A regional power utility is putting out a tender for driverless pallet stackers for its equipment depots, and I want us to bid. It's about 300 trucks a year. The truck has to find its own way indoors on flat, dry concrete, pick up and put down pallets, and charge itself between jobs. Storemen must also be able to take it over on foot. It lifts 1,400 kg, centred 600 mm from the fork heels, to 1,600 mm, with the full lift done in 20 seconds loaded. It travels at 1.5 m/s and runs an 8 hour shift on 24 V.

Their steel pallets are 1,800 wide and 1,600 deep, entered from the wide side. They are open underneath, with an opening 1,040 wide and 100 high. They also have open skids 1,200 wide whose opening is only 910 wide and just as high. With the forks down the truck must stay within 3,000 long, 1,450 wide and 2,300 high, and it must weigh under 1,000 kg empty because of the tail lifts that move it between depots. Floor joints and dips run to 5 mm. The tender calls for ISO 3691-4, and scores repair by the depots' own fitters: ordinary tools, catalogue wear parts, and nothing over 35 kg to lift out by hand in routine service.

Works cost has to stay under 18,000 euros or we won't win on price. We're a normal truck builder: machining, sheet metal, welding, paint and assembly in house, with foundries, forges, plastics moulders, heat treaters, gear cutters, hydraulics and electronics houses within reach. Tell me early if any of this fights with the rest.

# The design

**What the pallets and the weight limit demand**

The payload weighs 13.7 kN and sits 600 mm ahead of the fork heels. The forks must carry a pallet 1,800 mm wide, yet everything that enters the skid has to fit a 910 x 100 mm opening. One need fights another: an evenly loaded 1,600 mm deep pallet may weigh only about 1,018 kg.

A counterbalanced truck fails first. Even with its front axle right under the heels, the load's moment is 1,400 x 0.6 = 840 kg m. A 1,000 kg truck would need its centre of mass 0.84 m behind the heels, with no reserve, and only 1.4 m of length is left there. Legs that straddle the pallet would make the truck at least 1,800 + 2 x 120 = 2,040 mm wide. So the legs go into the pallet with the forks.

**Legs inside, forks outside**

Channel forks over the legs would use up most of the 100 mm opening and carry the wide pallet on a narrow middle strip. Solid forks beside the legs sit lower and wider: the fork top is at 75 mm and the leg top at 80. The forks lock at 445 mm from the centre for the steel pallets and at 395 for the skids. At 395 the fork clears the skid by 10 mm and the leg by 5.

Each leg is a 120 x 60 x 12 hollow section in S355. The load wheels take 13.73 x 1,305 / 1,745 = 10.3 kN of payload. That is 5.1 kN a leg on a 1.33 m arm, or 122 MPa on a section modulus of 56 cm³, and about 150 MPa with the truck's own share. Two 80 mm wheels a side sit in a rocking bogie.

The forks are 100 x 40 bar, 1,600 long. With 700 kg each, the inside of the heel bend sees about 230 MPa, and 690 at the threefold proof load of ISO 2330. S355 would yield there, so they are 42CrMo4, quenched and tempered after the hooks are welded on. At this thickness the standard promises only 650 MPa of yield, so I order 750 from the heat treater.

**A short mast with one cylinder**

The 2,300 mm height allows 1,600 mm of lift from a single-stage mast 2,155 mm high. A two-stage mast would add a second pair of channels and their rollers, which the cost target can't spare. A direct cylinder would need 1,600 mm of stroke and would stand far above the mast when raised. One central cylinder with two chains over sheaves needs 800.

The ram carries twice the payload and carriage: 2 x (1,400 + about 230) x 9.81 = 32 kN. A 60 mm bore gives 33.9 kN at 120 bar. A 50 mm bore would need 163 bar, above the 150 bar relief setting. At full stroke the sheaves' axis is 940 mm above the gland. As a flagpole that long, the 45 mm rod buckles at about 115 kN, less something for the barrel's give, against 42 kN at relief. At 10 L/min the ram rises at 59 mm/s, so the full lift takes 13.6 s. Valves hold the load, and a burst valve sits at the cylinder's port.

Six rollers guide the carriage, the outer pairs 400 mm apart. The payload's moment about the chains is 13.7 x 0.705 = 9.7 kN m, and about 11 with the forks' own weight: 14 kN a roller. All six stay in the mast at full lift. In one 160 mm lower, the top pair would leave it in the last 130 mm and the others would bear 23 kN. The uprights are rolled mast section in 18MnNb6, with 430 MPa of yield: their tracks stand 990 MPa of contact pressure, and 14 kN gives 700.

**Keeping one driven wheel on the floor**

A rigidly mounted drive wheel would lose its grip in a dip. The drive plate therefore slides on two posts, 11 mm down and 10 up, and two springs press the 230 mm wheel down with 4.7 kN. With the unit's own weight that is about 5.5 kN. Two castors take the rest.

Rolling needs about 2,315 x 9.81 x 0.02 = 454 N. The 1.5 kW motor through 24:1 gives 105 N m, or 913 N at the tyre, and 3,000 rpm gives 1.5 m/s. The wheel overhangs its bearings. At the 40 mm journal's shoulder, 53 mm from the wheel's middle, 5.5 kN gives 46 MPa in every turn, and an estimated 65 to 70 where the key seats begin.

Turning the wheel at a standstill takes about 0.7 x 5,500 x 0.019 = 73 N m. The servo gives 45 x 5 x 0.9 = 200. Both motors stay still on the drive plate while only the gearbox and wheel turn below them, so steering twists no cable.

**Seeing, stopping and being led by hand**

The navigation lidar stands on the head, above the mast. Two safety scanners sit at the rear corners, inside a contact bumper. Forks first, or with the forks above 300 mm, speed is held to 0.3 m/s. Tip sensors and pallet flaps tell the truck when it is home in the pallet.

The tiller steers by wire. A gas spring raises it, and in manual travel the truck brakes when the tiller is within 15° of either end of its tilt.

**Power and leads**

One 180 Ah battery would weigh 58 kg. Two 90 Ah modules of 29 kg come out by hand, one to each side. The dock charges at 90 A through copper contacts at the rear. The carriage's trailing cable hangs in a loop of 64 mm radius that rises with the ram. The drive leads bend only by the suspension's travel, 11 mm at most.

**Making 300 a year**

At this volume tooling must stay cheap. The chassis, mast and carriage are laser-cut plate and sawn bar and section, welded. Holes that must line up are reamed or bored after welding. The hood and battery lid are vacuum-formed ABS, which needs draft and generous radii but no injection tool. The gear case and gear head are milled from continuous-cast iron, which saves patterns. Bevel gears, bearings, wheels, power pack, motors and all electronics but one small signal board are catalogue items.

**Building and servicing it**

The welded chassis gets its bogies, castors and controller plate first. The drive unit is built on the bench and lowered in, and the posts and springs follow. The mast bolts on with eight M16 screws. Carriage, cylinder, forks and chains come next, then cabinet, head and tiller, and last the batteries and covers. Load-wheel axles are slip fits under set screws. The hood lifts 40 mm and draws back past the tiller, whose neck passes out through a slot in the hood's front edge.

**Check against the brief**

- 1,400 kg at 600 mm to 1,600 mm: met by calculation; mast tracks and proof load to be tested. An evenly loaded 1,600 mm deep pallet centres near 825 mm, so the forks' heels hold it to about 1,400 x 600 / 825 = 1,018 kg. Nothing yet stops a heavier one, which is a miss: a sensor of the load's moment at the fork heels must make the truck refuse it. Its place, a fixing that doesn't weaken the hardened forks, and its trip point with the load off centre have still to be worked out.
- Lift in 20 s: met, 13.6 s.
- 1.5 m/s: only just met, at 1.505 on a new drive tyre, on level floor with the tiller end leading and the forks low; forks first it is held to 0.3 m/s. As the tyre wears, the motor must turn faster: 3,000 x 230 / 220 = 3,136 rpm after 5 mm, so I order it for running at up to 3,200.
- 8 hours on 24 V: to be tested. The battery allows 24 x 180 / 8 = 540 W on average; one full laden lift takes about 11 Wh.
- Pallets and skids: both openings are met on size. The forks are shifted between the two by hand, unless a load trial shows the wide pallet steady at 395 mm. Whether the truck steers itself into a skid with 10 mm a side is to be tested. Pallets with bottom boards can't be taken off the floor, because the legs clear it by only 20 mm.
- Size: met. Length is 2,572 mm, and under 2,735 with the tiller down; width is 1,302 over the sensor guards; height is 2,231.
- Mass under 1,000 kg: the drawn parts add up to about 915 kg, against a design figure of 797. The first truck must be weighed with the moment sensor on; if it is over, the solid front bulkhead must be lightened.
- 5 mm dips: met on a new tyre, with 11 mm of downward travel. Wear of 5 mm and the dip take 10; whether the last 1 covers the castors' tolerance and the tyre's squeeze must be measured before the wear limit is set. With only 6 mm, the only braked wheel could hang free once the tyre had worn by more than a millimetre. The springs, squeezed by 39 mm on a new tyre, leave 4.7 x 34 / 39 + 0.8 = 4.9 kN on the wheel on level floor after 5 mm of wear.
- Self-navigation, self-charging and take-over on foot: the truck's devices are drawn, but the charging station and the software aren't in the model yet; to be tested on site.
- ISO 3691-4: to be tested. Spring force on the drive wheel doesn't grow with the load, so a laden stop from 1.5 m/s takes about 1.2 m at a grip of 0.4, and 1.33 m with the 4.9 kN left after 5 mm of tyre wear; the scanners' fields must cover the longer stop and the way run before the brake bites. The load wheels' centres are only 560 mm apart across the truck, under an 1,800 mm pallet, so sideways stability at full lift needs proof.
- Service: met for the 35 kg limit on the batteries, with 29 kg modules. Wheels, chains, bearings, seals and brake are catalogue items. The brake misses the limit: its hub is pressed on, so a change means lifting out the drive unit, about 80 kg. It needs a hub that stays on the shaft and a disc that slides off. New cylinder seals need a fitting sleeve and a cone; the utility must say whether these may come with the trucks. The cylinder's gland has six flats for an ordinary 70 mm spanner, because two holes would call for a pin spanner. The bumper strip is bent to order, which misses the call for catalogue wear parts; whether a ready-bent spare strip will do is a question for the utility.
- 18,000 euros: not costed. The parts list must be priced before we bid. The single-stage mast, the single cylinder, the welded plate and the vacuum-formed covers serve it.

The mast's height is my trade-off. At 1,995 mm it would leave more headroom, but the top rollers would run out of it, and one catching on its way back in could drop a raised pallet. At 2,155 they stay in, and the lidar's top is at 2,231 mm, only 69 under the limit.

The moment sensor isn't in the model that follows, and I won't release the truck without it.

design.py (build123d, millimetres) builds the pieces and their assembly, and ends with product, the parts list, where each made piece names the folder of its shop programs. Its other words: bodies: what moves as one, the first standing still; joins: how the copies of a body hold; joints: a tree, each at 0 in the pose drawn; stops: copies that meet at the end of a range; couples: gears, screws, belts and cables; rolls: how it runs on the floor; springs: their two ends; cables: drawn only; order: each copy with the way it comes from, and how far; show: about six seconds of the product at work; along: threaded on before the wire is fixed; yearly: how many are made in a year; spec: the ratings, loads, sizes and flows of such a product; drives: what moves each axis; tools: tool points with their payload; unit: two parts of one bought reducer or screw. Part 1 of 5:

FILE: design.py
"""Driverless electric pallet stacker: 1,400 kg at 600 mm, 1,600 mm of lift, 24 V.

x runs across the truck, y toward the forks; the origin is on the floor under the steering axis.
"""
import functools
import math

from build123d import *


UP, DOWN, RIGHT, LEFT, FORE, AFT = (0, 0, 1), (0, 0, -1), (1, 0, 0), (-1, 0, 0), (0, 1, 0), (0, -1, 0)
SIDES = (-1, 1)
CUT = Mode.SUBTRACT
PITCH = {3: 0.5, 4: 0.7, 5: 0.8, 6: 1, 8: 1.25, 10: 1.5, 12: 1.75, 16: 2}
CLEAR = {3: 3.4, 4: 4.5, 5: 5.5, 6: 6.6, 8: 9, 10: 11, 12: 13.5, 16: 17.5}  # ISO 273 medium
TIGHT, SNUG = 0.02, 0.01  # interference of the bearings' outer and inner rings
DOWEL_SEAT = 7.98  # for an 8 mm pin in iron


def tan(degrees):
    return math.tan(math.radians(degrees))


def polar(radius, degrees):
    return radius * math.cos(math.radians(degrees)), radius * math.sin(math.radians(degrees))


def bolt_circle(d, count, start=0):
    return [polar(d / 2, start + 360 * k / count) for k in range(count)]


def grid(across, along, x=0, y=0):
    """The corners of a rectangle about (x, y); two points if one side is 0."""
    return sorted({(x + i * across / 2, y + j * along / 2) for i in SIDES for j in SIDES})


def level(points, z):
    return [(x, y, z) for x, y in points]


def moved(points, by):
    return [(x + by[0], y + by[1]) for x, y in points]


# ---- Chassis
PLATE = 8
BODY_HALF, BODY_REAR, BODY_FRONT, BODY_BOTTOM = 390, -185, 412, 40
BAY_HALF = BODY_HALF - PLATE
SIDE_REAR, SIDE_TOP = 92, 820
CORNER_R, BODY_TAPER = 160, 3
SKIRT_TOP, TAB_WIDTH, TAB_TOP = 275, 244, 318
BULKHEAD_Y = 170
BATTERY_X, BATTERY_Y, BATTERY_Z, BATTERY_SIZE = 165, 291, 376, (300, 215, 260)  # two modules, each lifted out by hand
BATTERY_TOP = BATTERY_Z + BATTERY_SIZE[2]
BATTERY_LUGS, BATTERY_BAR, BATTERY_POLE_Y, BATTERY_POLE_HEIGHT = (-70, 25), (25, 20), 60, 14
BATTERY_SCREWS = [(0, s * y) for y in BATTERY_LUGS for s in SIDES]
LEAD_HOLES, HOSE_HOLE, HARNESS_HOLE, BULKHEAD_HOLE_D = grid(380, 0, y=785), (172, 212), (-345, 785), 46
CHARGER_SCREWS = grid(154, 212, 305, 500)
VENTS = [(497, 80), (471, 62), (445, 44), (419, 26)]  # height and length
TRAY_HALF, TRAY_REAR, TRAY_FRONT, TRAY_R, TRAY_TOP, TRAY_T = 430, -228, 480, 135, 85, 5
BUMPER_DEPTH, BUMPER_HEIGHT, BUMPER_Z = 34, 44, 60
BUMPER_SIDE_Y, BUMPER_REAR_X, SKIRT_LEAD_X = (-40, 420), (-230, 230), 185
SCANNER_X, SCANNER_Y, SCANNER_SCREWS = 361, -163, grid(76, 0)
ROOF_Z, ROOF_WIDTH, ROOF_T = 191, 64, 4
DOCK_Z, DOCK_SIZE, DOCK_SCREWS = 262, (232, 92, 20), grid(200, 60)
CONTACT, CONTACT_ROWS, CONTACT_SCREWS = (136, 20, 6), grid(0, 58), grid(110, 0)
PILOT, PILOT_PLACES, PILOT_SCREWS = (52, 16, 6), grid(84, 0), grid(36, 0)
CONTACT_SUNK = 4
DOCK_STUDS, DOCK_STUD_D, DOCK_STUD_LENGTH = [(30 * s, z) for s, (_, z) in zip(SIDES, CONTACT_ROWS)], 12, 35
DOCK_CLIP_X = 85
SKIRT_HOLE_D, SKIRT_HOLES = 24, moved(DOCK_STUDS + PILOT_PLACES, (0, DOCK_Z)) + grid(2 * SKIRT_LEAD_X, 0, y=BUMPER_Z)

# ---- Hood and lid
COVER_WALL, HOOD_INSET, HOOD_BOTTOM, HOOD_FRONT, HOOD_TOP = 3.5, 12, 262, 138, 858
DECK_Z, BOSS_Z, DECK_FALL, RISER_LEAN = 806, 851, 3, 20
RISER = [(66, -100, 68), (112, 55, 90), (215, 104, 80), (430, 50)]  # right half of the step's foot
HOOD_SCREW_X, HOOD_SCREW_Y = 290, 45
HOOD_BRACKET = (25, 12, 150)
DECK, BOSS = (Pos(0, 0, z) * Rot(DECK_FALL, 0, 0) for z in (DECK_Z, BOSS_Z))
BRACKET_ROOT = (BULKHEAD_Y - (COVER_WALL + HOOD_BRACKET[1] / 2) * math.sin(math.radians(DECK_FALL))) / math.cos(math.radians(DECK_FALL))
ISOLATOR_AT = (176, 45)
ISOLATOR_SCREWS = grid(76, 0)
LID_REAR, LID_DRAFT, LID_SCREW_X = 141, 3, 290
LID_Y = (LID_REAR + BODY_FRONT) / 2
LID_SCREWS = grid(2 * LID_SCREW_X, 0, y=BULKHEAD_Y + PLATE / 2 - LID_Y)
HANDLE_Y, HANDLE_HEIGHT, HANDLE_SCREWS = 335, 35, grid(96, 0)

# ---- Legs and wheels
LEG_X, LEG_WIDTH, LEG_HEIGHT, LEG_WALL, LEG_R, LEG_TOP = 280, 120, 60, 12, 13, 80
LEG_Z = LEG_TOP - LEG_HEIGHT / 2
LEG_END, LEG_TIP, LEG_CHEEK = 1640, 1863, 12
BOGIE_Y, BOGIE_PITCH, BOGIE_T, BOGIE_GAP, BOGIE_SWING = 1745, 106, 10, 74, 4
LOAD_WHEEL_D, LOAD_WHEEL_W, AXLE_D = 80, 70, 20
AXLE_Z = LOAD_WHEEL_D / 2
PIN_SEAT_D, PIN_SEAT_FLOOR = 6.5, 7
PIN_SEATS = [(0, PIN_SEAT_FLOOR, s * (LEG_WIDTH - LEG_CHEEK) / 2) for s in SIDES]
CASTOR_X, CASTOR_Y, CASTOR_D, CASTOR_TRAIL, CASTOR_HEIGHT = 278, 55, 125, 35, 160
CASTOR_SCREWS, SHELF_T, SHELF_REAR, SPOT_FACE = grid(80, 60), 15, -70, (50, 1)

# ---- Drive unit
WHEEL_D, WHEEL_W, WHEEL_SCREWS = 230, 75, bolt_circle(80, 5)
WHEEL_Z = WHEEL_D / 2
SPUR_MODULE, MOTOR_TEETH, SPUR_TEETH, BEVEL_TEETH, CROWN_TEETH = 1.5, 20, 80, 7, 42
LAYSHAFT_X = SPUR_MODULE * (MOTOR_TEETH + SPUR_TEETH) / 2
STEER_MODULE, PINION_TEETH, RING_TEETH, SERVO_ANGLE = 2.5, 18, 90, 136
SERVO_AT = polar(STEER_MODULE * (PINION_TEETH + RING_TEETH) / 2, SERVO_ANGLE)
BACKLASH = 0.12
HUB_X, CASE_IN, CASE_OUT, CASE_D, CASE_NECK, CASE_TOP = 20, 42, 118, 156, 100, 236
T30204, T32008 = (20, 47, 15.25, 14, 12, 37.3, 13), (40, 68, 19, 19, 14.5, 56.9, 14)  # ISO 355: d, D, T, B, C, E and the angle
JOURNAL_D, WHEEL_BEARING_D, WHEEL_BEARING_W = T32008[:3]
CROWN_ROOM, CROWN_X, BEVEL_ROOM = 130, 72, (32, 80)
WHEEL_BEARING_X = (CROWN_X - WHEEL_BEARING_W, 112)
WHEEL_CLIP_X = WHEEL_BEARING_X[1] + WHEEL_BEARING_W
WHEEL_SEAL, WHEEL_CLIP = (48, 62, 8), (37.5, 48, 1.75)  # DIN 3760 and DIN 471
CUP_SHOULDER, CUP_LEAD_IN, COVER_HEIGHT, COVER_RECESS = 60, 1, 26, 21
CROWN_KEY, CROWN_KEY_FLOOR, CROWN_KEY_X = (12, 8, 36), JOURNAL_D / 2 - 5, CROWN_X + 20  # DIN 6885
LAY_BEARING_Z, LAY_SLEEVE_D, LAY_SLEEVE_Z = (188, 240), 55, (186.5, 241.5)  # the cones' back faces, and the sleeve that holds their cups
COVER_SCREWS, CASE_SCREWS, CASE_DOWEL = bolt_circle(143, 6), grid(40, 76, LAYSHAFT_X), (LAYSHAFT_X, 40)
COVER_O_RING, COVER_GROOVE, COVER_LEAD_IN, SHIM = (126, 2.5), (-5.4, -2.2), 1.5, 0.5
GEAR_FLOOR, GEAR_LID_Z, RING_Z, TURNTABLE_Z, DRIVE_PLATE_Z, DRIVE_PLATE_T = 248, 282, 297, 315, 345, 20
DRIVE_TOP = DRIVE_PLATE_Z + DRIVE_PLATE_T
GEAR_HEAD_R, SWING_R, SPUR_ROOM, PINION_ROOM = 90, 152, 128, 48
GEAR_LID_SCREWS, FILLER_AT = grid(0, 76, -66) + grid(0, 152) + grid(0, 140, 112), (127, -20)
GEAR_LID_DOWELS = grid(0, 156, 70)
RING_SPIGOT, TURNTABLE_D, MOTOR_SPIGOT, SERVO_SPIGOT = 140, 180, 70, 60
OUTER_RACE_SCREWS, INNER_RACE_SCREWS = bolt_circle(158, 6), bolt_circle(94, 6, 30)
MOTOR_SCREWS, SERVO_SCREWS = bolt_circle(160, 4, 45), bolt_circle(100, 4, SERVO_ANGLE + 45)
MOTOR_HEIGHT, BRAKE_HEIGHT, BRAKE_SCREWS, ENCODER_SCREWS = 195, 50, bolt_circle(130, 3, 90), grid(72, 0)
MOTOR_PINION_Z, SPUR_Z, STEER_PINION_Z = 251, 240, 299
POST_X, POST_D, SLEEVE_D, SLEEVE_WALL, DROOP, BUMP, CAP_SPIGOT = 205, 35, 48.3, 5, 11, 10, 6
BUSH_D, BUSH_LENGTH = 39, 30
DRIVE_SPRING = dict(wire=10, outer=72, active_coils=7, free_length=159, fitted_length=120)  # 2,350 N each: 5.5 kN on the braked wheel
POST_Z = CASTOR_HEIGHT + SHELF_T - SPOT_FACE[1]
POST_TOP = DRIVE_TOP + DRIVE_SPRING["fitted_length"]
SLEEVE_Z = POST_Z + DROOP
SLEEVE_LENGTH = POST_TOP - CAP_SPIGOT - BUMP - SLEEVE_Z

# ---- Mast
MAST_HALF, MAST_REAR, MAST_DEPTH, MAST_FLANGE, MAST_WALL, MAST_TOP = 283, 482, 120, 50, 15, 2155
MAST_Y = MAST_REAR + MAST_DEPTH / 2
RAIL_LENGTH, RAIL_DEPTH, RAIL_HEIGHT, RAIL_Z = 740, 45, 40, (140, 720)
TIE_T, TIE_HEIGHT, MAST_BOLT_X = 25, 100, (-205, -170, 170, 205)
TOP_TIE_Z, TOP_TIE_DEPTH, TOP_TIE_HEIGHT, TIE_CHEEK = 2068, 25, 40, 10
LUG, LUG_LENGTH, CABINET_LUGS, HEAD_LUGS = 35, 70, grid(520, 320, y=1435), grid(260, 0, y=TOP_TIE_Z)
SWITCH_Z, SWITCH_PITCH = 1700, 54  # the height switch sees the carriage plate pass
MAST_SHELF_T, ANCHOR_SHELF_Z = 25, 740
GUIDE_X, GUIDE_Z, GUIDE_WIDTH, GUIDE_T, GUIDE_SCREWS = 125, (150, 1235), 52, 3, grid(26, 0, y=30)
GUIDE_HOLES = [p for z in RAIL_Z for p in moved(GUIDE_SCREWS, (0, z))]
TRAILING_D, TRAILING_CLIP, HARNESS_D, HARNESS_CLIPS = 10, (13, 1222), 22, grid(0, 200, 8 - MAST_HALF, 1000)
CLIP_T, CLIP_REACH = 1.5, 8
CLIP_ARM, CLIP_RISE = TRAILING_D / 2 + CLIP_REACH, TRAILING_D / 2 + CLIP_T  # from a small clip's screw to its cable
SKIRT_CLIPS = [(s * DOCK_CLIP_X, DOCK_Z + z - CLIP_ARM) for s, (_, z) in zip((-1, 1, -1), CONTACT_ROWS + PILOT_PLACES)]
EDGE_CLIP_X, SHELF_CLIP, TILLER_CLIPS = 213, (287, -30), grid(210, 0, 45, -42)
LIFT_STOP_X, LIFT_STOP_T, LIFT_STOP_LENGTH = 187.5, 25, 54

# ---- Lift
LIFT = 1600
STROKE = LIFT / 2
RAM_Y, BARREL_D, BORE, ROD_D, GLAND_THREAD = 550, 70, 60, 45, 64
CYLINDER_Z, BARREL_Z, BARREL_TOP, COLLAR_HEIGHT, PORT_Z, CYLINDER_SPIGOT = 120, 165, 1050, 35, 145, 25
PISTON_Z, PISTON_HEIGHT, ROD_Z, ROD_TOP, CROSSHEAD_Z = 170, 50, 215, 1230, 1240
SEAL_LEAD_IN = (0.48, 1.8)  # 15 degrees; the piston goes in through a fitting sleeve, and the gland over a cone in the rod's thread
COLLAR_D, COLLAR_SOCKET, LEAK_Z, LEAK_HOLE = 78, 35, 1056, (45, 505)
GLAND_NOSE = BARREL_TOP + COLLAR_HEIGHT - PISTON_Z - PISTON_HEIGHT - STROKE
AIR_GROOVE = 8, 46, BORE / 2 - 2, 17 - GLAND_NOSE  # width, length, floor and middle
CROSSHEAD_D, KEEPER_SEAT, KEEPER_SPACER, KEEPER_T, KEEPER_SCREWS = 68, 30, 30, 6, grid(60, 0)
CHAIN_X, CHAIN_R, CHAIN_D, SHEAVE_BEARING_X, SHEAVE_BEARING_W = 78, 50, 14, 66, 23.8
WIRE_AT, WIRE_SCREWS, WIRE_EYE_Z = (-135, 604), grid(40, 0, y=-38), 225  # draw-wire encoder

# ---- Carriage
CARRIAGE_HALF, CARRIAGE_Y, CARRIAGE_T, CARRIAGE_BOTTOM, CARRIAGE_TOP = 565, 640, 25, 85, 460
WINDOW_X, WINDOW_Z = (350, 535), (156, 400)
CAMERA_SILL, CAMERA_SCREWS = 250, grid(110, 0)
CHEEK_X, CHEEK_T, ROLLER_D, STUD_D, STUD_DEPTH = 223.3, 20, 88.9, 45, 13
ROLLER_Z = (126, 366, 526)  # the outer pairs bear 14 kN a roller; all stay in the mast at full lift
CHEEK_NOTCH = (CARRIAGE_Y - 22, CARRIAGE_Y + 22), (370, 396)  # the leads' way
STOP_SCREW_Y, STOP_SCREW_Z = 522, TOP_TIE_Z - TOP_TIE_HEIGHT / 2 - 12 - LIFT
TOP_RIB = (30, 20)
FOOT_RIB, FOOT_RIB_T = [(CHEEK_X, CARRIAGE_Y), (530, CARRIAGE_Y), (530, 630), (460, 560, 20), (300, 612, 20), (CHEEK_X, 612)], 12
CHAIN_LUG_Z, CHAIN_LUG_T = 210, 20
FORK_X, FORK_LENGTH, FORK_WIDTH, FORK_T, FORK_TOP, SHANK_TOP, HEEL_R = 445, 1600, 100, 40, 75, 525, 25
TIP_T, TIP_TAPER = 16, (20, 60)
FORK_SOLE = [(FORK_LENGTH / 2, FORK_TOP - FORK_T), (FORK_LENGTH - 120, FORK_TOP - TIP_T), (FORK_LENGTH - 30, FORK_TOP - TIP_T), (FORK_LENGTH, FORK_TOP - 8)]
HEEL_Y = CARRIAGE_Y + CARRIAGE_T + FORK_T
# Legs and forks enter open-bottomed pallets together. At 445 the forks take the site's 1,600 x 1,800 steel pallets,
# at 395 skids 1,200 wide, whose openings end at 455.
FORK_LOCKS, FORK_LOCK_Z = (395, 420, FORK_X, 470), 445
HOOK_WIDTH, HOOK_LIP, HOOK_DEPTH, HOOK_PLAY, HOOK_TOP, HOOK_BOTTOM = 80, 25, 30, 1.5, 515, 45
LIP_X = -FORK_T - CARRIAGE_T - HOOK_PLAY
TIP_POCKET, TIP_POCKET_RUN, TIP_SENSOR_Y, TIP_SCREWS = (9, 12), (1480, 1590), 1515, grid(24, 0)
TIP_Z = FORK_TOP - TIP_T / 2
LEAD_GROOVE, LEAD_ENTRY_Z = (6, 5), 170
LEAD_PATH = [(-FORK_T - 14, LEAD_ENTRY_Z), (-FORK_T / 2, LEAD_ENTRY_Z, 12), (-FORK_T / 2, FORK_TOP - FORK_T / 2, HEEL_R + FORK_T / 2),
             (FORK_SOLE[0][0], FORK_TOP - FORK_T / 2, 500), (TIP_POCKET_RUN[0], TIP_Z)]  # on the fork's neutral axis
FLAP_PIN_Y, FLAP_PIVOT_Z, FLAP_STOP_Z, FLAP_BOTTOM, FLAP_SWING, FLAP_PIN_DEPTH = -16, 400, 280, 83, 5, 14
FLAP_T = 2
FLAP_GAP = HEEL_R - FLAP_T  # pressed home, the flap keeps the pallet off the heel's radius
FLAP_SPRING_Z, FLAP_SWITCH_Z, FLAP_SWITCH_LENGTH = 305, 340, 75
FLAP_SWITCH_Y = FLAP_GAP - 1.2  # it trips at a gap of 4 mm, which is reached at half of the flap's 28 mm stroke
FLAP_SPRING = dict(wire=1.2, outer=14, active_coils=8, free_length=50, fitted_length=40)
FLAP_SPRING_Y = (FLAP_PIN_Y + (FLAP_GAP - FLAP_PIN_Y) / math.cos(math.radians(FLAP_SWING))
                 + (FLAP_PIVOT_Z - FLAP_SPRING_Z - FLAP_SPRING["outer"] / 2) * tan(FLAP_SWING))
BACKREST_BAR, BACKREST_R, BACKREST_RAIL_Z, BACKREST_PITCH, BACKREST_SCREW_Z = (10, 30), 40, 610, 152, (305, 435)
BACKREST_SIDE = [(570, 285), (570, 632), (605, 672), (605, 925)]  # centre line of the right side
BACKREST_PATH = [(-x, z) for x, z in BACKREST_SIDE] + BACKREST_SIDE[::-1]
GUARD_Z, GUARD_HEIGHT, GUARD_SCREWS, RANGE_SCREWS = 128, 96, grid(0, 50, -18), grid(0, 50, 40)

# ---- Tiller
TILLER_SHELF_Z, TILLER_SHELF_X, TILLER_SHELF_SCREWS = 760, (-90, 230), [(x, 700) for x in (-60, 25, 115, 200)]
HOUSING_HEIGHT, HOUSING_SCREWS, ANGLE_SCREWS = 62, bolt_circle(98, 4, 45), grid(84, 0)
NECK_Z, NECK_D, DISC_Z, DISC_D, DISC_TOP = 826, 58, 897, 160, 937
HUB_SUNK, HUB_KEY_Z, HUB_SCREW_Z = 8, 35, 45
STOP_POST, STOP_POST_Y, STOP_BAR_R, STOP_BAR_T = (20, 50), 85, 73, 10
SLOT_COVER_T, SLOT_COVER_SCREWS = 5, grid(0, 14, y=96)
SLOT_COVER = BOSS * Pos(0, 0, -SLOT_COVER_T)
TILLER_PIVOT_Z, TILLER_TILT, EAR_X, EAR_T = 972, 70, 31, 20
ARM_SECTION, ARM_BOTTOM, ARM_BEVEL, ARM_TOP, ARM_SCREWS = (60, 50, 3), 950, 14, 1170, grid(34, 90, y=1090)
TILLER_STOP_D = 12
TILLER_STOP_Y = (ARM_SECTION[1] + TILLER_STOP_D) / 2
TILLER_STOP = (TILLER_STOP_Y, TILLER_STOP_Y * tan(TILLER_TILT / 2))  # one pin ends the swing both ways
ARM_NOTCH, ARM_NOTCH_TOP = 36, 1030
TILT_SWITCH_R, TILT_HOLE_D, TILT_SWITCH_LENGTH = 22, 12, 30
TILT_HOLES = [polar(TILT_SWITCH_R, 90 - s * TILLER_TILT / 2) for s in SIDES]  # upright, the switch faces the first; lowered, the second
GAS_FOOT, GAS_TOP, GAS_SCREWS = (-24, -12), (4, 145), grid(34, 0, y=-30)  # the gas spring's eyes, from the pivot
DRAG_WASHER_T = 1.5

# ---- Cabinet and head
SHEET, BACK_T = 2, 4
CABINET_HALF, CABINET_REAR, CABINET_BOTTOM, CABINET_TOP, CABINET_CORNER = 385, 210, 1190, 1680, 70
CABINET_DEPTH = BODY_FRONT - BACK_T - CABINET_REAR - SHEET
DOOR_INSET, DOOR_LAP, DOOR_GAP = 42, 16, 2
SCREEN_Z, SCREEN_CUT, SCREEN_SCREWS = 1465, (160, 96), grid(172, 100)
LATCH_AT, SOUNDER_AT = (-290, 1435), (266, 1571)
SOUNDER_SCREWS = grid(76, 0)
HINGE_X, HINGE_Z, HINGE_SCREWS, KNUCKLE_X, KNUCKLE_Z, CLINCH_HOLE = 340, (1350, 1492), grid(36, 36), 3, 8, 5.4
DOOR_SWING, LATCH_TURN = 180, 90
BUTTON_Y, STOP_Z, KEY_Z, START_Z, FAN_Z, FAN_SCREWS = 306, 1519, 1465, 1407, 1280, grid(71, 71)
BUTTON_HOLE = 22.5  # IEC 60947-5-1
GRILLE = [(0, 0)] + bolt_circle(26, 6) + bolt_circle(52, 12)
CABINET_GROMMETS, HEAD_GROMMET = [(-210, 1235), (205, 1635), (GUIDE_X, 1275)], (195, 2115)
BOARD_AT, BOARD_SIZE, BOARD_SCREWS = (80, 1340), (110, 70, 1.6), grid(98, 58)
HEAD_HALF, HEAD_NOSE, HEAD_NOSE_HALF, HEAD_SWEEP, HEAD_BOTTOM, HEAD_TOP = 235, 178, 25, 30, 2023, 2155
HEAD_BACK = MAST_REAR - TOP_TIE_DEPTH - LUG_LENGTH
HEAD_HEIGHT = HEAD_TOP - BACK_T - HEAD_BOTTOM - SHEET
HEAD_SLOT_Z, HEAD_POSTS, HEAD_CAMERA_Y = 2100, grid(280, 0, y=320) + grid(140, 0, y=240), 200
HEAD_CAMERA_SCREWS = grid(42, 0, y=8)
LIDAR_Y, LIDAR_SCREWS, AERIAL_Y, AERIAL_Z = 290, bolt_circle(76, 3, 90), 335, 2090
TOWER_X, TOWER_Y, TOWER_Z = 364, 522, 1795

# ---- Electrical units: middle (x, z) and size (across, high, deep)
HEAT_PLATE_T, HEAT_PLATE_X, HEAT_PLATE_Z, HEAT_PLATE_SCREWS = 8, (-378, 215), (392, 655), grid(560, 232, -80, 525)
TRACTION_DRIVE = (-280, 520), (150, 180, 70)
STEERING_DRIVE = (130, 445), (100, 100, 45)
FUSE = (170, 592), (36, 90, 36)
BRANCH_FUSES = [(middle, (70, 24, 24)) for middle in ((-262, 640), (125, 524), (5, 524))]  # traction, steering, dock
MAIN_CONTACTOR = (88, 596), (56, 84, 64)
CONTACTORS = [(middle, (46, 66, 52)) for middle in ((5, 592), (5, 460))]  # pump, charge
SAFE_IO = (-114, 631), (110, 44, 38)
CARRIAGE_BOX, CABINET_BOX = ((middle, (70, 44, 38)) for middle in ((135, 430), (200, 1300)))
COMPUTER = (-110, 1520), (220, 140, 60)
SAFETY = (110, 1520), (120, 100, 70)
RADIO = (270, 1440), (80, 90, 36)
CONVERTER = (-160, 1360), (160, 90, 38)
PACK_X, PACK_Y, PACK_Z, PACK_FOOT, PACK_SCREWS = 300, 85, 540, 12, grid(132, 48)

# ---- Folded pieces: corners of the outside (x, y, inside radius), with the metal to the left, and the thickness
REAR_HALF = BODY_HALF - (SIDE_REAR - BODY_REAR) * tan(BODY_TAPER)
HEAD_CORNER_Y = HEAD_NOSE + (HEAD_HALF - HEAD_NOSE_HALF) * tan(HEAD_SWEEP)


def both_sides(right):
    """A line that is symmetric about x = 0, from its right half."""
    return [(-x, *rest) for x, *rest in right[::-1]] + right


SKIRT_FOLD = both_sides([(REAR_HALF, BODY_REAR, CORNER_R - PLATE), (BODY_HALF, SIDE_REAR - PLATE * tan(BODY_TAPER))]), PLATE
RIM_FOLD = both_sides([(TRAY_HALF + TRAY_T, TRAY_REAR - TRAY_T, TRAY_R), (TRAY_HALF + TRAY_T, TRAY_FRONT)]), TRAY_T
SHELL_FOLD = both_sides([(CABINET_HALF - CABINET_CORNER, CABINET_TOP, 3), (CABINET_HALF, CABINET_TOP - CABINET_CORNER, 3),
                         (CABINET_HALF, CABINET_BOTTOM)])[::-1], SHEET
HEAD_FOLD = both_sides([(HEAD_NOSE_HALF, HEAD_NOSE, 3), (HEAD_HALF, HEAD_CORNER_Y, 3), (HEAD_HALF, HEAD_BACK)]), SHEET
TILLER_SHELF_FOLD = [(BULKHEAD_Y, 660), (BULKHEAD_Y, TILLER_SHELF_Z, 14), (-70, TILLER_SHELF_Z)], 10
TOWER_FOLD = [(TOWER_X + 35, TOWER_Z), (MAST_HALF, TOWER_Z, 4), (MAST_HALF, SWITCH_Z - 15)], 4
GUIDE_FOLD = both_sides([(GUIDE_WIDTH / 2, 0, 3), (GUIDE_WIDTH / 2, 26)]), GUIDE_T
FLAP_FOLD = both_sides([(FORK_WIDTH / 2 + 3, FLAP_GAP + FLAP_T, 3), (FORK_WIDTH / 2 + 3, -37)])[::-1], FLAP_T
GUARD_FOLD = [(-32, -4), (86, -4, 4), (86, 80)], 4


# ======================================================================================== Features

def at(point, way=UP):
    """The place at a point whose z axis points that way."""
    return Plane(point, x_dir=FORE if abs(way[0]) == 1 else RIGHT, z_dir=way).location


def outline(corners):
    """A sketch through corners (x, y) or (x, y, radius)."""
    turn = sum(a[0] * b[1] - a[1] * b[0] for a, b in zip(corners, corners[1:] + corners[:1]))
    with BuildSketch() as sketch:
        Polygon(*[c[:2] for c in corners[::1 if turn > 0 else -1]], align=None)
        for x, y, radius in (c for c in corners if len(c) == 3):
            fillet(sketch.vertices().sort_by_distance((x, y, 0))[0], radius)
    return sketch.sketch


def folded(corners, t):
    """The section of a folded sheet."""
    points = [Vector(c[:2]) for c in corners]
    lefts = [Vector(UP).cross(b - a).normalized() for a, b in zip(points, points[1:])]
    outer, inner = [], []
    for corner, point, before, after in zip(corners, points, lefts[:1] + lefts, lefts + lefts[-1:]):
        far = point + (before + after) * (t / (1 + before.dot(after)))
        outer.append((point.X, point.Y, *[r + t for r in corner[2:]]))
        inner.append((far.X, far.Y, *corner[2:]))
    return outline(outer + inner[::-1])


def turned(*profile):
    """Revolves corners (diameter, z) about z."""
    revolve(Plane.XZ * outline([(d / 2, *rest) for d, *rest in profile]), Axis.Z)


def block(x, y, z, r=0, mode=Mode.ADD):
    """A box with upright corners of radius r; each size is (from, to), or a width about 0."""
    (x0, x1), (y0, y1), (z0, z1) = (sorted(v) if isinstance(v, tuple) else (-v / 2, v / 2) for v in (x, y, z))
    with BuildSketch(Plane.XY.offset(z0)) as base:
        with Locations(((x0 + x1) / 2, (y0 + y1) / 2)):
            RectangleRounded(x1 - x0, y1 - y0, r) if r else Rectangle(x1 - x0, y1 - y0)
    extrude(base.sketch, z1 - z0, mode=mode)


def boss(d, length, places=((0, 0, 0),), way=UP, mode=Mode.ADD):
    with Locations(*[at(p, way) for p in places]):
        Cylinder(d / 2, length, align=(Align.CENTER, Align.CENTER, Align.MIN), mode=mode)


def holes(d, depth, places=((0, 0, 0),), way=UP):
    boss(d, depth, places, way, CUT)


def blind_threads(m, depth, places, way):
    """The core hole runs three pitches past the thread."""
    holes(m, depth, places, way)
    holes(round(m - PITCH[m], 1), depth + 3 * PITCH[m], places, way)


def countersinks(m, depth, places):
    """Clearance holes for ISO 10642 heads, from above."""
    with Locations(*places):
        CounterSinkHole(CLEAR[m] / 2, 1.12 * m, depth, 90)


def keyseat(width, length, floor, z):
    """A DIN 6885 seat in a shaft, with its floor at that x."""
    with BuildSketch(Plane.YZ.offset(floor)) as seat:
        with Locations((0, z)):
            SlotOverall(length, width, rotation=90)
    extrude(seat.sketch, math.copysign(width, floor), mode=CUT)


def gear_outline(module, teeth):
    """20 degree involute teeth, one of them on +x."""
    pitch, angle = module * teeth / 2, math.radians(20)
    base, tip, root = pitch * math.cos(angle), pitch + module, pitch - 1.25 * module

    def half(r):
        roll = math.acos(min(base / r, 1))
        return math.degrees((math.pi * module / 2 - BACKLASH) / (2 * pitch) + math.tan(angle) - angle - math.tan(roll) + roll)

    start = max(base, root)
    with BuildLine() as tooth:
        for s in SIDES:
            ThreePointArc(*[polar(r, s * half(r)) for r in (start, (start + tip) / 2, tip)])
            if start > root:
                Line(polar(root, s * half(root)), polar(start, s * half(start)))
        ThreePointArc(*[polar(tip, s * half(tip)) for s in (-1, 0, 1)])
        ThreePointArc(*[polar(root, a) for a in (half(root), 180 / teeth, 360 / teeth - half(root))])
    with BuildSketch() as sketch:
        make_face([edge.rotate(Axis.Z, 360 * k / teeth) for k in range(teeth) for edge in tooth.edges()])
    return sketch.sketch


def body_half(y, inset=0):
    return BODY_HALF - inset + (y - SIDE_REAR) * tan(BODY_TAPER)


def body_plan(inset, front):
    rear = BODY_REAR + inset
    return outline(both_sides([(body_half(rear, inset), rear, CORNER_R - inset), (body_half(front, inset), front)]))


def cabinet_face(inset):
    half, top, corner = CABINET_HALF - inset, CABINET_TOP - inset, CABINET_CORNER - inset * (1 - tan(22.5))
    return outline(both_sides([(half, CABINET_BOTTOM + inset, 5 if inset else 1), (half, top - corner, 5), (half - corner, top, 5)]))


def head_plan():
    return outline([(x, y, *[r + SHEET for r in radius]) for x, y, *radius in HEAD_FOLD[0]])


def gear_head_plan():
    """Round at the back, and cut to the steering's swing at the nose."""
    with BuildSketch() as plan:
        Rectangle(2 * SWING_R, 2 * GEAR_HEAD_R, align=(Align.MIN, Align.CENTER))
        Circle(SWING_R, mode=Mode.INTERSECT)
        fillet([v for v in plan.vertices() if v.X > 1 and abs(v.Y) > 1], 15)
        Circle(GEAR_HEAD_R)
    return plan.sketch


def ears(unit):
    """The screws of an electrical unit about its middle: four if it is tall, else two."""
    across, high, _ = unit[1]
    return grid(across + 16, high - 24 if high > 110 else 0)


# ======================================================================================== Chassis

def make_right_side_plate():
    with BuildPart() as plate:
        block((SIDE_REAR, BODY_FRONT), (BODY_BOTTOM, SIDE_TOP), (0, PLATE), 2)
        block((183, 197), (753, 797), (0, PLATE), 5, CUT)  # for a lifting hook
    return plate.part


def make_left_side_plate():
    """With the charger's screws, the window for its mains plug, and its vents."""
    with BuildPart() as plate:
        add(make_right_side_plate())
        with BuildSketch():
            for z, length in VENTS:
                with Locations((268 + length / 2, z)):
                    SlotOverall(length, 10, rotation=-14)
            with Locations((300, 580)):
                RectangleRounded(76, 22, 5)
        extrude(amount=PLATE, mode=CUT)
        holes(CLEAR[6], PLATE, CHARGER_SCREWS)
    return plate.part


def make_skirt():
    with BuildPart() as skirt:
        extrude(Pos(0, 0, BODY_BOTTOM) * folded(*SKIRT_FOLD), SKIRT_TOP - BODY_BOTTOM)
        tab = outline(both_sides([(TAB_WIDTH / 2, TAB_TOP, 8), (TAB_WIDTH / 2 + 16, SKIRT_TOP)]))
        extrude(Plane.XZ.offset(-BODY_REAR) * tab, -PLATE)
        holes(6, PLATE, [(x, BODY_REAR, DOCK_Z + z) for x, z in DOCK_SCREWS], FORE)
        holes(SKIRT_HOLE_D, PLATE, [(x, BODY_REAR, z) for x, z in SKIRT_HOLES], FORE)
        holes(4, PLATE, [(x, BODY_REAR, z) for x, z in SKIRT_CLIPS], FORE)
    return skirt.part


def leg_saddles():
    """A bulkhead's foot reaches down round both legs, and is welded to their flanks, near the neutral axis"""
    for s in SIDES:
        block((s * (LEG_X - LEG_WIDTH / 2 - 0.3), s * (LEG_X + LEG_WIDTH / 2 + 0.3)), (0, LEG_TOP), (0, PLATE), LEG_R, CUT)


def make_rear_bulkhead():
    """Parts the drive bay from the battery; its two ears carry the lid"""
    top = HOOD_TOP - COVER_WALL
    with BuildPart() as plate:
        extrude(outline(both_sides([(BAY_HALF, BODY_BOTTOM), (BAY_HALF, SIDE_TOP), (LID_SCREW_X + 20, SIDE_TOP, 5), (LID_SCREW_X + 20, top, 5),
                                    (LID_SCREW_X - 20, top, 5), (LID_SCREW_X - 20, SIDE_TOP, 5)])), PLATE)
        leg_saddles()
        block(260, (110, 330), (0, PLATE), 30, CUT)
        block(280, (430, 620), (0, PLATE), 30, CUT)  # the heat plate covers it
        holes(BULKHEAD_HOLE_D, PLATE, LEAD_HOLES + [HOSE_HOLE, HARNESS_HOLE])
        holes(8, PLATE, TILLER_SHELF_SCREWS + moved(PACK_SCREWS, (PACK_X, PACK_Z)))
        holes(6, PLATE, HEAT_PLATE_SCREWS)
        blind_threads(4, 8, [(s * LID_SCREW_X, top, PLATE / 2) for s in SIDES], AFT)
    return plate.part


def make_front_bulkhead():
    with BuildPart() as plate:
        block(2 * BAY_HALF, (BODY_BOTTOM, SIDE_TOP), (0, PLATE))
        leg_saddles()
        holes(BULKHEAD_HOLE_D, PLATE, [HOSE_HOLE, HARNESS_HOLE])
    return plate.part


def make_battery_floor():
    with BuildPart() as plate:
        block(2 * BAY_HALF, (BULKHEAD_Y + PLATE, BODY_FRONT - PLATE), (0, PLATE))
        for s in SIDES:
            block((s * (BATTERY_X - 110), s * (BATTERY_X + 110)), (BATTERY_Y - 70, BATTERY_Y + 70), (0, PLATE), 30, CUT)
    return plate.part


def make_battery_bar():
    """Parts the two modules, whose lugs are screwed down on it"""
    with BuildPart() as bar:
        block(*BATTERY_BAR, BODY_FRONT - BULKHEAD_Y - 2 * PLATE)
        holes(8, BATTERY_BAR[1], [(x, BATTERY_BAR[1] / 2, z) for x, z in BATTERY_SCREWS], AFT)
    return bar.part


def make_castor_shelf():
    """The guide posts' seats on both shelves are faced in one plane after welding"""
    inner, tangent = SWING_R + 16, -30
    with BuildPart() as shelf:
        extrude(outline([(inner, SHELF_REAR, 15), (340, SHELF_REAR), (body_half(tangent, PLATE), tangent), (BAY_HALF, SIDE_REAR),
                         (BAY_HALF, BULKHEAD_Y), (inner, BULKHEAD_Y)]), SHELF_T)
        holes(10, SHELF_T, moved(CASTOR_SCREWS, (CASTOR_X, CASTOR_Y)))
        holes(CLEAR[16], SHELF_T, [(POST_X, 0)])
        holes(*SPOT_FACE, [(POST_X, 0)])
        holes(*SPOT_FACE, [(POST_X, 0, SHELF_T)], DOWN)
        holes(4, SHELF_T, [SHELF_CLIP])
        blind_threads(4, 9, [(EDGE_CLIP_X, SHELF_REAR, SHELF_T / 2)], FORE)
    return shelf.part


def scanner_place(side):
    return Pos(side * SCANNER_X, SCANNER_Y) * Rot(0, 0, side * 45)


def make_scanner_roof():
    """Stands out from the skirt's corner over a scanner."""
    with BuildPart() as roof:
        extrude(scanner_place(1) * outline(both_sides([(ROOF_WIDTH / 2, -ROOF_WIDTH / 2, 14), (ROOF_WIDTH / 2, ROOF_WIDTH)])), ROOF_T)
        extrude(body_plan(0, SIDE_REAR), ROOF_T, mode=CUT)
    return roof.part


def make_bumper_tray():
    with BuildPart() as tray:
        extrude(outline(both_sides([(TRAY_HALF, TRAY_REAR, TRAY_R), (TRAY_HALF, TRAY_FRONT), (BODY_HALF, TRAY_FRONT, 10),
                                    (BODY_HALF, SIDE_REAR), (REAR_HALF, BODY_REAR, CORNER_R)])), TRAY_T)
        holes(4, TRAY_T, [(scanner_place(s) * Pos(p)).position for s in SIDES for p in SCANNER_SCREWS])
        holes(16, TRAY_T, grid(2 * SCANNER_X, 0, y=SCANNER_Y))
    return tray.part


def bumper_screws(out):
    """Points that far outside the rim, each with its outward way."""
    return ([((s * (TRAY_HALF + TRAY_T + out), y, BUMPER_Z), (s, 0, 0)) for s in SIDES for y in BUMPER_SIDE_Y]
            + [((x, TRAY_REAR - TRAY_T - out, BUMPER_Z), AFT) for x in BUMPER_REAR_X])


def make_bumper_rim():
    with BuildPart() as rim:
        extrude(Pos(0, 0, BODY_BOTTOM) * folded(*RIM_FOLD), TRAY_TOP - BODY_BOTTOM)
        for point, way in bumper_screws(-TRAY_T):
            holes(4, TRAY_T, [point], way)
        holes(20, TRAY_T, [(-SKIRT_LEAD_X, TRAY_REAR, BUMPER_Z)], AFT)
    return rim.part


def make_leg():
    with BuildPart() as leg:
        with BuildSketch():
            RectangleRounded(LEG_WIDTH, LEG_HEIGHT, LEG_R)
            RectangleRounded(LEG_WIDTH - 2 * LEG_WALL, LEG_HEIGHT - 2 * LEG_WALL, LEG_R - LEG_WALL, mode=CUT)
        extrude(amount=LEG_END - BULKHEAD_Y)
    return leg.part


def make_leg_cheek():
    """One wall of the load wheels' window; a set screw holds the bogie's pin."""
    top = LEG_TOP - AXLE_Z
    with BuildPart() as cheek:
        block((LEG_END - BOGIE_Y, LEG_TIP - LEG_CHEEK - BOGIE_Y), (top - LEG_HEIGHT, top), (0, LEG_CHEEK))
        holes(AXLE_D + 0.2, LEG_CHEEK)
        holes(6, top, [(0, top, LEG_CHEEK / 2)], AFT)
    return cheek.part


def make_leg_nose():
    with BuildPart() as nose:
        block(LEG_WIDTH, LEG_HEIGHT, (0, LEG_CHEEK), 3)
    return nose.part


def make_mast_rail():
    with BuildPart() as rail:
        block(RAIL_DEPTH, RAIL_HEIGHT, RAIL_LENGTH)
        blind_threads(16, 26, [(RAIL_DEPTH / 2, 0, x) for x in MAST_BOLT_X], LEFT)
    return rail.part


def make_hood_bracket():
    """Its root is sawn to the fall of the deck"""
    width, thick, length = HOOD_BRACKET
    with BuildPart() as bracket:
        block(width, thick, (-5, length))
        split(bisect_by=Plane.XY.rotated((-DECK_FALL, 0, 0)))
        holes(6, thick, [(0, thick / 2, BRACKET_ROOT - HOOD_SCREW_Y)], AFT)
    return bracket.part


def make_bogie_plate():
    """Its tail reaches into the leg, whose walls end the swing"""
    reach, tail = BOGIE_PITCH / 2 + 20, -116
    swing = math.radians(BOGIE_SWING)
    top, bottom = ((LEG_Z + s * (LEG_HEIGHT / 2 - LEG_WALL) - AXLE_Z + s * tail * math.sin(swing)) / math.cos(swing) for s in (1, -1))
    with BuildPart() as plate:
        extrude(outline([(reach, -22, 18), (reach, top, 18), (tail, top), (tail, bottom), (-92, bottom, 10), (-reach, -22, 10)]), BOGIE_T)
        holes(AXLE_D + 0.1, BOGIE_T, [(0, 0)] + grid(BOGIE_PITCH, 0))
        holes(5, top, level(grid(BOGIE_PITCH, 0), BOGIE_T / 2), FORE)
    return plate.part


def pin(d, length):
    with BuildPart() as part:
        Cylinder(d / 2, length)
        chamfer(part.edges().filter_by(GeomType.CIRCLE), 1)
    return part.part


def make_load_axle():
    """A slip fit under two set screws, so that a wheel is changed by hand"""
    return pin(AXLE_D, BOGIE_GAP + 2 * BOGIE_T)


def make_bogie_pin():
    """The set screws stand in two flat-bottomed seats, so that it can neither turn nor walk out of the leg"""
    with BuildPart() as pivot:
        add(pin(AXLE_D, LEG_WIDTH))
        holes(PIN_SEAT_D, AXLE_D / 2, PIN_SEATS, FORE)
    return pivot.part


# ======================================================================================== Covers

HOOD_LAID = Rot(-90, 0, 0)  # the hood is formed with its rear face up


def crown(part, z, radius, front):
    """Cuts a body off at the fall of the deck, and rounds that rim."""
    split(bisect_by=Plane(Pos(0, 0, z) * Rot(DECK_FALL, 0, 0)), keep=Keep.BOTTOM)
    top = part.faces().filter_by(lambda face: face.normal_at().Z > 0.99)[0]
    fillet([edge for edge in top.edges() if edge.center().Y < front], radius)


@functools.cache
def hood_body(wall, bottom, front):
    """The hood as a solid, that far under its skin: a deck, and a step with the tiller's boss."""
    plan, foot = body_plan(HOOD_INSET + wall, front + 40), 30
    with BuildSketch(Plane.XY.offset(DECK_Z - foot)) as step:
        add(outline(both_sides(RISER + [(RISER[-1][0], front + 120)])))
        offset(amount=foot * tan(RISER_LEAN) - wall / math.cos(math.radians(RISER_LEAN)), kind=Kind.INTERSECTION)
    with BuildPart() as riser:
        extrude(step.sketch, HOOD_TOP - DECK_Z + foot + 10)
        draft(riser.faces().filter_by(lambda face: abs(face.normal_at().Z) < 0.1), Plane.XY.offset(DECK_Z - foot), RISER_LEAN)
        extrude(plan, 2 * HOOD_TOP, mode=Mode.INTERSECT)
        flanks = [e for e in riser.edges() if abs(e.center().X) > BODY_HALF - 30 and e.center().Y < front and abs((e % 0.5).Z) > 0.8]
        fillet(flanks, 16 - wall)
        crown(riser, BOSS_Z - wall, 11 - wall, front + 30)
    with BuildPart() as body:
        extrude(Pos(0, 0, bottom) * plan, HOOD_TOP - bottom)
        crown(body, DECK_Z - wall, 18 - wall, front + 30)
        add(riser.part)
        fillet(body.edges().sort_by_distance((0, RISER[0][1], DECK_Z - 8))[0], 8 + wall)  # runs on along the whole foot of the step
        split(bisect_by=Plane.XZ.offset(-front))
    return body.part


def dock_notch():
    """Behind the skirt's tab, which passes through it when the hood is lifted and drawn back"""
    return outline(both_sides([(TAB_WIDTH / 2 + 18, HOOD_BOTTOM - 20, 10), (TAB_WIDTH / 2 - 6, TAB_TOP - 8, 10)]))


def tiller_slot():
    with BuildSketch() as slot:
        with Locations((0, HOOD_FRONT / 2)):
            SlotCenterToCenter(HOOD_FRONT, NECK_D + 4, rotation=90)
    return slot.sketch


def make_hood():
    with BuildPart() as upright:
        add(hood_body(0, HOOD_BOTTOM, HOOD_FRONT))
        add(hood_body(COVER_WALL, HOOD_BOTTOM - 10, HOOD_FRONT + 5), mode=CUT)
        extrude(Pos(0, 0, BOSS_Z - 10) * tiller_slot(), 20, mode=CUT)
        extrude(Plane.XZ.offset(-BODY_REAR) * dock_notch(), -2 * HOOD_INSET, mode=CUT)
        with Locations(DECK):
            holes(46, 20, [(*ISOLATOR_AT, 10)], DOWN)
            holes(8, 20, level(grid(2 * HOOD_SCREW_X, 0, y=HOOD_SCREW_Y), 10), DOWN)
    with BuildPart() as hood:
        add(HOOD_LAID * upright.part)
    return hood.part


def lid_body(wall, bottom):
    height = HOOD_TOP - SIDE_TOP - wall
    inset = wall + height * tan(LID_DRAFT)
    with BuildPart() as body:
        with BuildSketch(Plane.XY.offset(height)):
            RectangleRounded(2 * (BODY_HALF - inset), BODY_FRONT - LID_REAR - 2 * inset, 14 - inset)
        extrude(amount=bottom - height)
        draft(body.faces().filter_by(lambda face: abs(face.normal_at().Z) < 0.1), Plane.XY.offset(height), LID_DRAFT)
        fillet(body.faces().sort_by(Axis.Z)[-1].edges(), 8 - wall)
    return body.part


def make_battery_lid():
    with BuildPart() as lid:
        add(lid_body(0, 1.5))
        add(lid_body(COVER_WALL, -5), mode=CUT)
        holes(5.5, HOOD_TOP - SIDE_TOP, LID_SCREWS + moved(HANDLE_SCREWS, (0, HANDLE_Y - LID_Y)))
    return lid.part


def make_charging_block():
    across, high, thick = DOCK_SIZE
    with BuildPart() as body:
        block(across, high, (0, thick), 4)
        for (length, width, _), places, screws in ((CONTACT, CONTACT_ROWS, CONTACT_SCREWS), (PILOT, PILOT_PLACES, PILOT_SCREWS)):
            with BuildSketch(Plane.XY.offset(thick)):
                with Locations(*places):
                    RectangleRounded(length + 0.6, width + 0.6, 5)
            extrude(amount=-CONTACT_SUNK, mode=CUT)
            holes(5, thick, [p for place in places for p in moved(screws, place)])
        holes(DOCK_STUD_D + 1, thick, DOCK_STUDS + PILOT_PLACES)
        holes(28, 3.5, DOCK_STUDS + PILOT_PLACES)  # clears the skirt's grommet
        with Locations(*level(DOCK_SCREWS, thick)):
            CounterBoreHole(5, 7, 9.5)
    return body.part


def contact(size, screws):
    length, width, thick = size
    with BuildPart() as bar:
        block(length, width, (0, thick), 5)
        countersinks(5, thick, level(screws, thick))
    return bar.part


def make_power_contact():
    with BuildPart() as bar:
        add(contact(CONTACT, CONTACT_SCREWS))
        holes(DOCK_STUD_D + 0.1, CONTACT[2], [(DOCK_STUDS[1][0], 0)])
    return bar.part


def make_contact_stud():
    """Brazed flush into a power contact; the lead's lug is screwed to its end, inside the skirt"""
    with BuildPart() as stud:
        boss(DOCK_STUD_D, DOCK_STUD_LENGTH)
        blind_threads(6, 12, [(0, 0, 0)], UP)
    return stud.part


def make_pilot_contact():
    return contact(PILOT, PILOT_SCREWS)


# ======================================================================================== Drive unit
# The gears run in NLGI 00 grease; both flat joints of the gear head are sealed with anaerobic gasket.

def make_gear_case():
    """z is the wheel's axis, from the wheel's middle; y points up."""
    top = CASE_TOP - WHEEL_Z
    with BuildPart() as case:
        with BuildSketch(Plane.XY.offset(CASE_IN)) as side:
            Circle(CASE_D / 2)
            Rectangle(CASE_NECK, top, align=(Align.CENTER, Align.MIN))
            fillet(side.vertices().filter_by_position(Axis.Y, 1, top - 1), 30)
        extrude(amount=CASE_OUT - CASE_IN)
        holes(CROWN_ROOM, CASE_OUT - CROWN_X, [(0, 0, CROWN_X)])
        chamfer(case.faces().sort_by(Axis.Z)[-1].inner_wires()[0].edges(), COVER_LEAD_IN)  # leads the O-ring in
        holes(WHEEL_BEARING_D - TIGHT, CASE_OUT, [(0, 0, WHEEL_BEARING_X[0] - SHIM)])  # 32008 cup, on the shim that sets the backlash
        chamfer(case.edges().sort_by_distance((0, 0, CROWN_X))[0], CUP_LEAD_IN)
        holes(CUP_SHOULDER, CASE_OUT)
        holes(*WHEEL_SEAL[1:], [(0, 0, CASE_IN)])  # DIN 3760 seal
        holes(LAY_SLEEVE_D, CASE_TOP - LAY_SLEEVE_Z[0] + SHIM, [(0, top, LAYSHAFT_X)], AFT)
        holes(*BEVEL_ROOM, [(0, top, LAYSHAFT_X)], AFT)
        holes(DOWEL_SEAT, 12, [(CASE_DOWEL[1], top, CASE_DOWEL[0])], AFT)
        blind_threads(8, 16, [(y, top, x) for x, y in CASE_SCREWS], AFT)
        blind_threads(6, 14, level(COVER_SCREWS, CASE_OUT), DOWN)
    return case.part

def make_case_cover():
    """The shim behind its cup sets the wheel bearings' preload."""
    seat, spigot, root, (far, near) = WHEEL_CLIP_X + SHIM - CASE_OUT, CROWN_ROOM - 0.1, COVER_O_RING[0], COVER_GROOVE
    cup, hub = WHEEL_BEARING_D - TIGHT, WHEEL_BEARING_D + 18
    with BuildPart() as cover:
        turned((0, COVER_HEIGHT), (hub - 2, COVER_HEIGHT), (hub, COVER_HEIGHT - 1), (hub, 8), (CASE_D - 2, 8), (CASE_D, 7), (CASE_D, 0),
               (spigot, 0), (spigot, near), (root, near), (root, far), (spigot, far), (spigot, -7), (CROWN_ROOM - 2, -8),
               (WHEEL_BEARING_D + 2, -8), (cup, -7), (cup, seat), (CUP_SHOULDER, seat), (CUP_SHOULDER, COVER_RECESS), (0, COVER_RECESS))
        holes(CLEAR[6], 8, COVER_SCREWS)
    return cover.part


def make_wheel_shaft():
    """Two keys share the brake's 380 N m."""
    inner, clip, seat, land, groove = WHEEL_BEARING_X[0], WHEEL_CLIP_X, JOURNAL_D + SNUG, WHEEL_SEAL[0], WHEEL_CLIP[0]
    with BuildPart() as shaft:
        turned((0, 12), (48, 12), (49.9, 13), (49.9, HUB_X), (98, HUB_X), (100, HUB_X + 1), (100, 35), (98, 36), (land, 36), (land, inner - 2),
               (land - 2, inner), (seat, inner), (seat, clip), (groove, clip), (groove, clip + 1.85), (seat, clip + 1.85), (seat, clip + 5.5),
               (JOURNAL_D - 1, clip + 6), (0, clip + 6))
        holes(10, 16, level(WHEEL_SCREWS, HUB_X))
        for s in SIDES:
            keyseat(CROWN_KEY[0], CROWN_KEY[2], s * CROWN_KEY_FLOOR, CROWN_KEY_X)
    return shaft.part


def make_pinion_sleeve():
    """Both 30204 cups abut its shoulder. The gear head clamps it between two shims, which set the pinion's depth."""
    (foot, top), (_, outside, width, *_) = LAY_SLEEVE_Z, T30204
    d, seat, low, high = LAY_SLEEVE_D - 0.03, outside - TIGHT, LAY_BEARING_Z[0] + width, LAY_BEARING_Z[1] - width
    with BuildPart() as sleeve:
        turned((outside + 1, foot), (d - 1, foot), (d, foot + 0.5), (d, top - 0.5), (d - 1, top), (outside + 1, top), (seat, top - 0.5),
               (seat, high), (41, high), (41, low), (seat, low), (seat, foot + 0.5))
    return sleeve.part


def make_gear_head():
    height, floor = GEAR_LID_Z - CASE_TOP, GEAR_FLOOR - CASE_TOP
    with BuildPart() as head:
        extrude(gear_head_plan(), height)
        holes(SPUR_ROOM, height, [(LAYSHAFT_X, 0, floor)])
        holes(PINION_ROOM, height, [(0, 0, floor)])
        holes(LAY_SLEEVE_D, LAY_SLEEVE_Z[1] + SHIM - CASE_TOP, [(LAYSHAFT_X, 0)])  # the pinion's sleeve is its pilot
        holes(44, floor, [(LAYSHAFT_X, 0)])
        holes(8.1, floor, [CASE_DOWEL])
        holes(CLEAR[8], height, GEAR_LID_SCREWS)
        holes(DOWEL_SEAT, 12, level(GEAR_LID_DOWELS, height), DOWN)
        countersinks(8, floor, level(CASE_SCREWS, floor))
    return head.part


def make_gear_lid():
    thick = RING_Z - GEAR_LID_Z
    with BuildPart() as lid:
        extrude(gear_head_plan(), thick)
        holes(RING_SPIGOT, 3, [(0, 0, thick)], DOWN)
        holes(35, 10, [(0, 0, thick)], DOWN)  # DIN 3760 seal
        holes(26, thick)
        holes(8, thick, OUTER_RACE_SCREWS + GEAR_LID_SCREWS)
        holes(8.1, thick, GEAR_LID_DOWELS)
        holes(10, thick, [FILLER_AT])
    return lid.part


def make_motor_pinion():
    with BuildPart() as gear:
        extrude(gear_outline(SPUR_MODULE, MOTOR_TEETH), 20)
        holes(14, 20)
        block((0, 9.3), 5, (0, 20), mode=CUT)  # DIN 6885
    return gear.part


def make_spur_wheel():
    with BuildPart() as gear:
        extrude(Pos(0, 0, 12) * gear_outline(SPUR_MODULE, SPUR_TEETH), 16)
        turned((0, 0), (28, 0), (34, 3), (34, 11), (36, 12), (0, 12))
        holes(20, 28)
        block((0, 12.8), 6, (0, 28), mode=CUT)  # DIN 6885
    return gear.part


def make_steering_pinion():
    with BuildPart() as gear:
        extrude(gear_outline(STEER_MODULE, PINION_TEETH), 20)
        boss(36, 34)
        holes(20, 34)
        block((0, 12.8), 6, (0, 34), mode=CUT)  # DIN 6885
        holes(6, 18, [(0, 0, 27)], LEFT)
    return gear.part


def make_ring_gear():
    with BuildPart() as gear:
        extrude(gear_outline(STEER_MODULE, RING_TEETH), 20)
        turned((0, 0), (RING_SPIGOT - 0.08, 0), (RING_SPIGOT - 0.08, -2), (RING_SPIGOT - 1, -2.5), (0, -2.5))
        holes(128, 30, [(0, 0, -5)])
        holes(TURNTABLE_D + 0.1, 5, [(0, 0, TURNTABLE_Z - RING_Z)])
        holes(CLEAR[8], 20, OUTER_RACE_SCREWS)
    return gear.part


def make_drive_plate():
    with BuildPart() as plate:
        ear = POST_X + 36
        extrude(outline([(-ear, -35, 30), (0, -115, 200), (ear, -35, 30), (ear, 35, 30), (-135, 172, 55), (-ear, 35, 30)]), DRIVE_PLATE_T)
        holes(MOTOR_SPIGOT, DRIVE_PLATE_T)
        holes(SERVO_SPIGOT, DRIVE_PLATE_T, [SERVO_AT])
        holes(SLEEVE_D + 0.3, DRIVE_PLATE_T, grid(2 * POST_X, 0))
        holes(8, DRIVE_PLATE_T, MOTOR_SCREWS)
        holes(6, DRIVE_PLATE_T, moved(SERVO_SCREWS, SERVO_AT))
        countersinks(8, DRIVE_PLATE_T, level(INNER_RACE_SCREWS, DRIVE_PLATE_T))
    return plate.part


def make_guide_sleeve():
    """Welded into the drive plate from below, and then bored for two bushes, which lie 252 apart and react 2.6 times the tyre's force."""
    with BuildPart() as sleeve:
        boss(SLEEVE_D, SLEEVE_LENGTH)
        holes(SLEEVE_D - 2 * SLEEVE_WALL, SLEEVE_LENGTH)
        for z, way in ((0, UP), (SLEEVE_LENGTH, DOWN)):
            holes(BUSH_D, BUSH_LENGTH + 1, [(0, 0, z)], way)
        chamfer([face.inner_wires()[0].edge() for face in sleeve.faces().filter_by(Plane.XY).sort_by(SortBy.AREA)[-2:]], 0.5)
    return sleeve.part


def make_guide_post():
    """Chromed bar, ground to f7. Its screw is tightened with the sleeve on it, so it finds its own place."""
    top = POST_TOP - POST_Z
    with BuildPart() as post:
        turned((0, 0), (POST_D - 2, 0), (POST_D, 1), (POST_D, top - 1), (POST_D - 2, top), (0, top))
        blind_threads(16, 30, [(0, 0, 0)], UP)
        blind_threads(16, 52, [(0, 0, top)], DOWN)  # the cap's screw catches while the spring is free, and draws it down
    return post.part


def make_spring_cap():
    """Its spigot centres the spring and ends the drive's upward travel."""
    with BuildPart() as cap:
        turned((CLEAR[16], 12), (70, 12), (72, 11), (72, 0), (50, 0), (50, 1 - CAP_SPIGOT), (48, -CAP_SPIGOT), (POST_D + 1, -CAP_SPIGOT),
               (POST_D + 1, 0), (CLEAR[16], 0))
    return cap.part


def coil(spring):
    with BuildPart() as part:
        boss(spring["outer"], spring["fitted_length"])
        holes(spring["outer"] - 2 * spring["wire"], spring["fitted_length"])
    return part.part


def make_drive_spring():
    return coil(DRIVE_SPRING)


BAY_UNITS = [TRACTION_DRIVE, STEERING_DRIVE, FUSE, SAFE_IO, MAIN_CONTACTOR, *BRANCH_FUSES, *CONTACTORS]
BAY_SCREWS = [p for unit in BAY_UNITS for p in moved(ears(unit), unit[0])]
CABINET_SCREWS = [p for unit in (COMPUTER, SAFETY, RADIO, CONVERTER, CABINET_BOX) for p in moved(ears(unit), unit[0])]


def make_heat_plate():
    with BuildPart() as plate:
        block(HEAT_PLATE_X, HEAT_PLATE_Z, (0, HEAT_PLATE_T), 6)
        holes(CLEAR[6], HEAT_PLATE_T, HEAT_PLATE_SCREWS)
        holes(4, HEAT_PLATE_T, BAY_SCREWS)
    return plate.part


# ======================================================================================== Mast

def make_upright():
    """The back of the channel lies at y = 0.

    Mast section is rolled in 18MnNb6 (430 MPa), whose tracks shake down to 990 MPa; they bear 700 MPa."""
    height = (0, MAST_TOP - LEG_TOP)
    with BuildPart() as channel:
        block(MAST_DEPTH, (0, MAST_FLANGE), height)
        block(MAST_DEPTH - 2 * MAST_WALL, (MAST_WALL, MAST_FLANGE), height, mode=CUT)
        holes(6, MAST_WALL, level(grid(SWITCH_PITCH, 0), SWITCH_Z - LEG_TOP), FORE)
        blind_threads(6, 12, [(MAST_DEPTH / 2, MAST_HALF + x, z - LEG_TOP) for x, z in HARNESS_CLIPS], LEFT)
    return channel.part
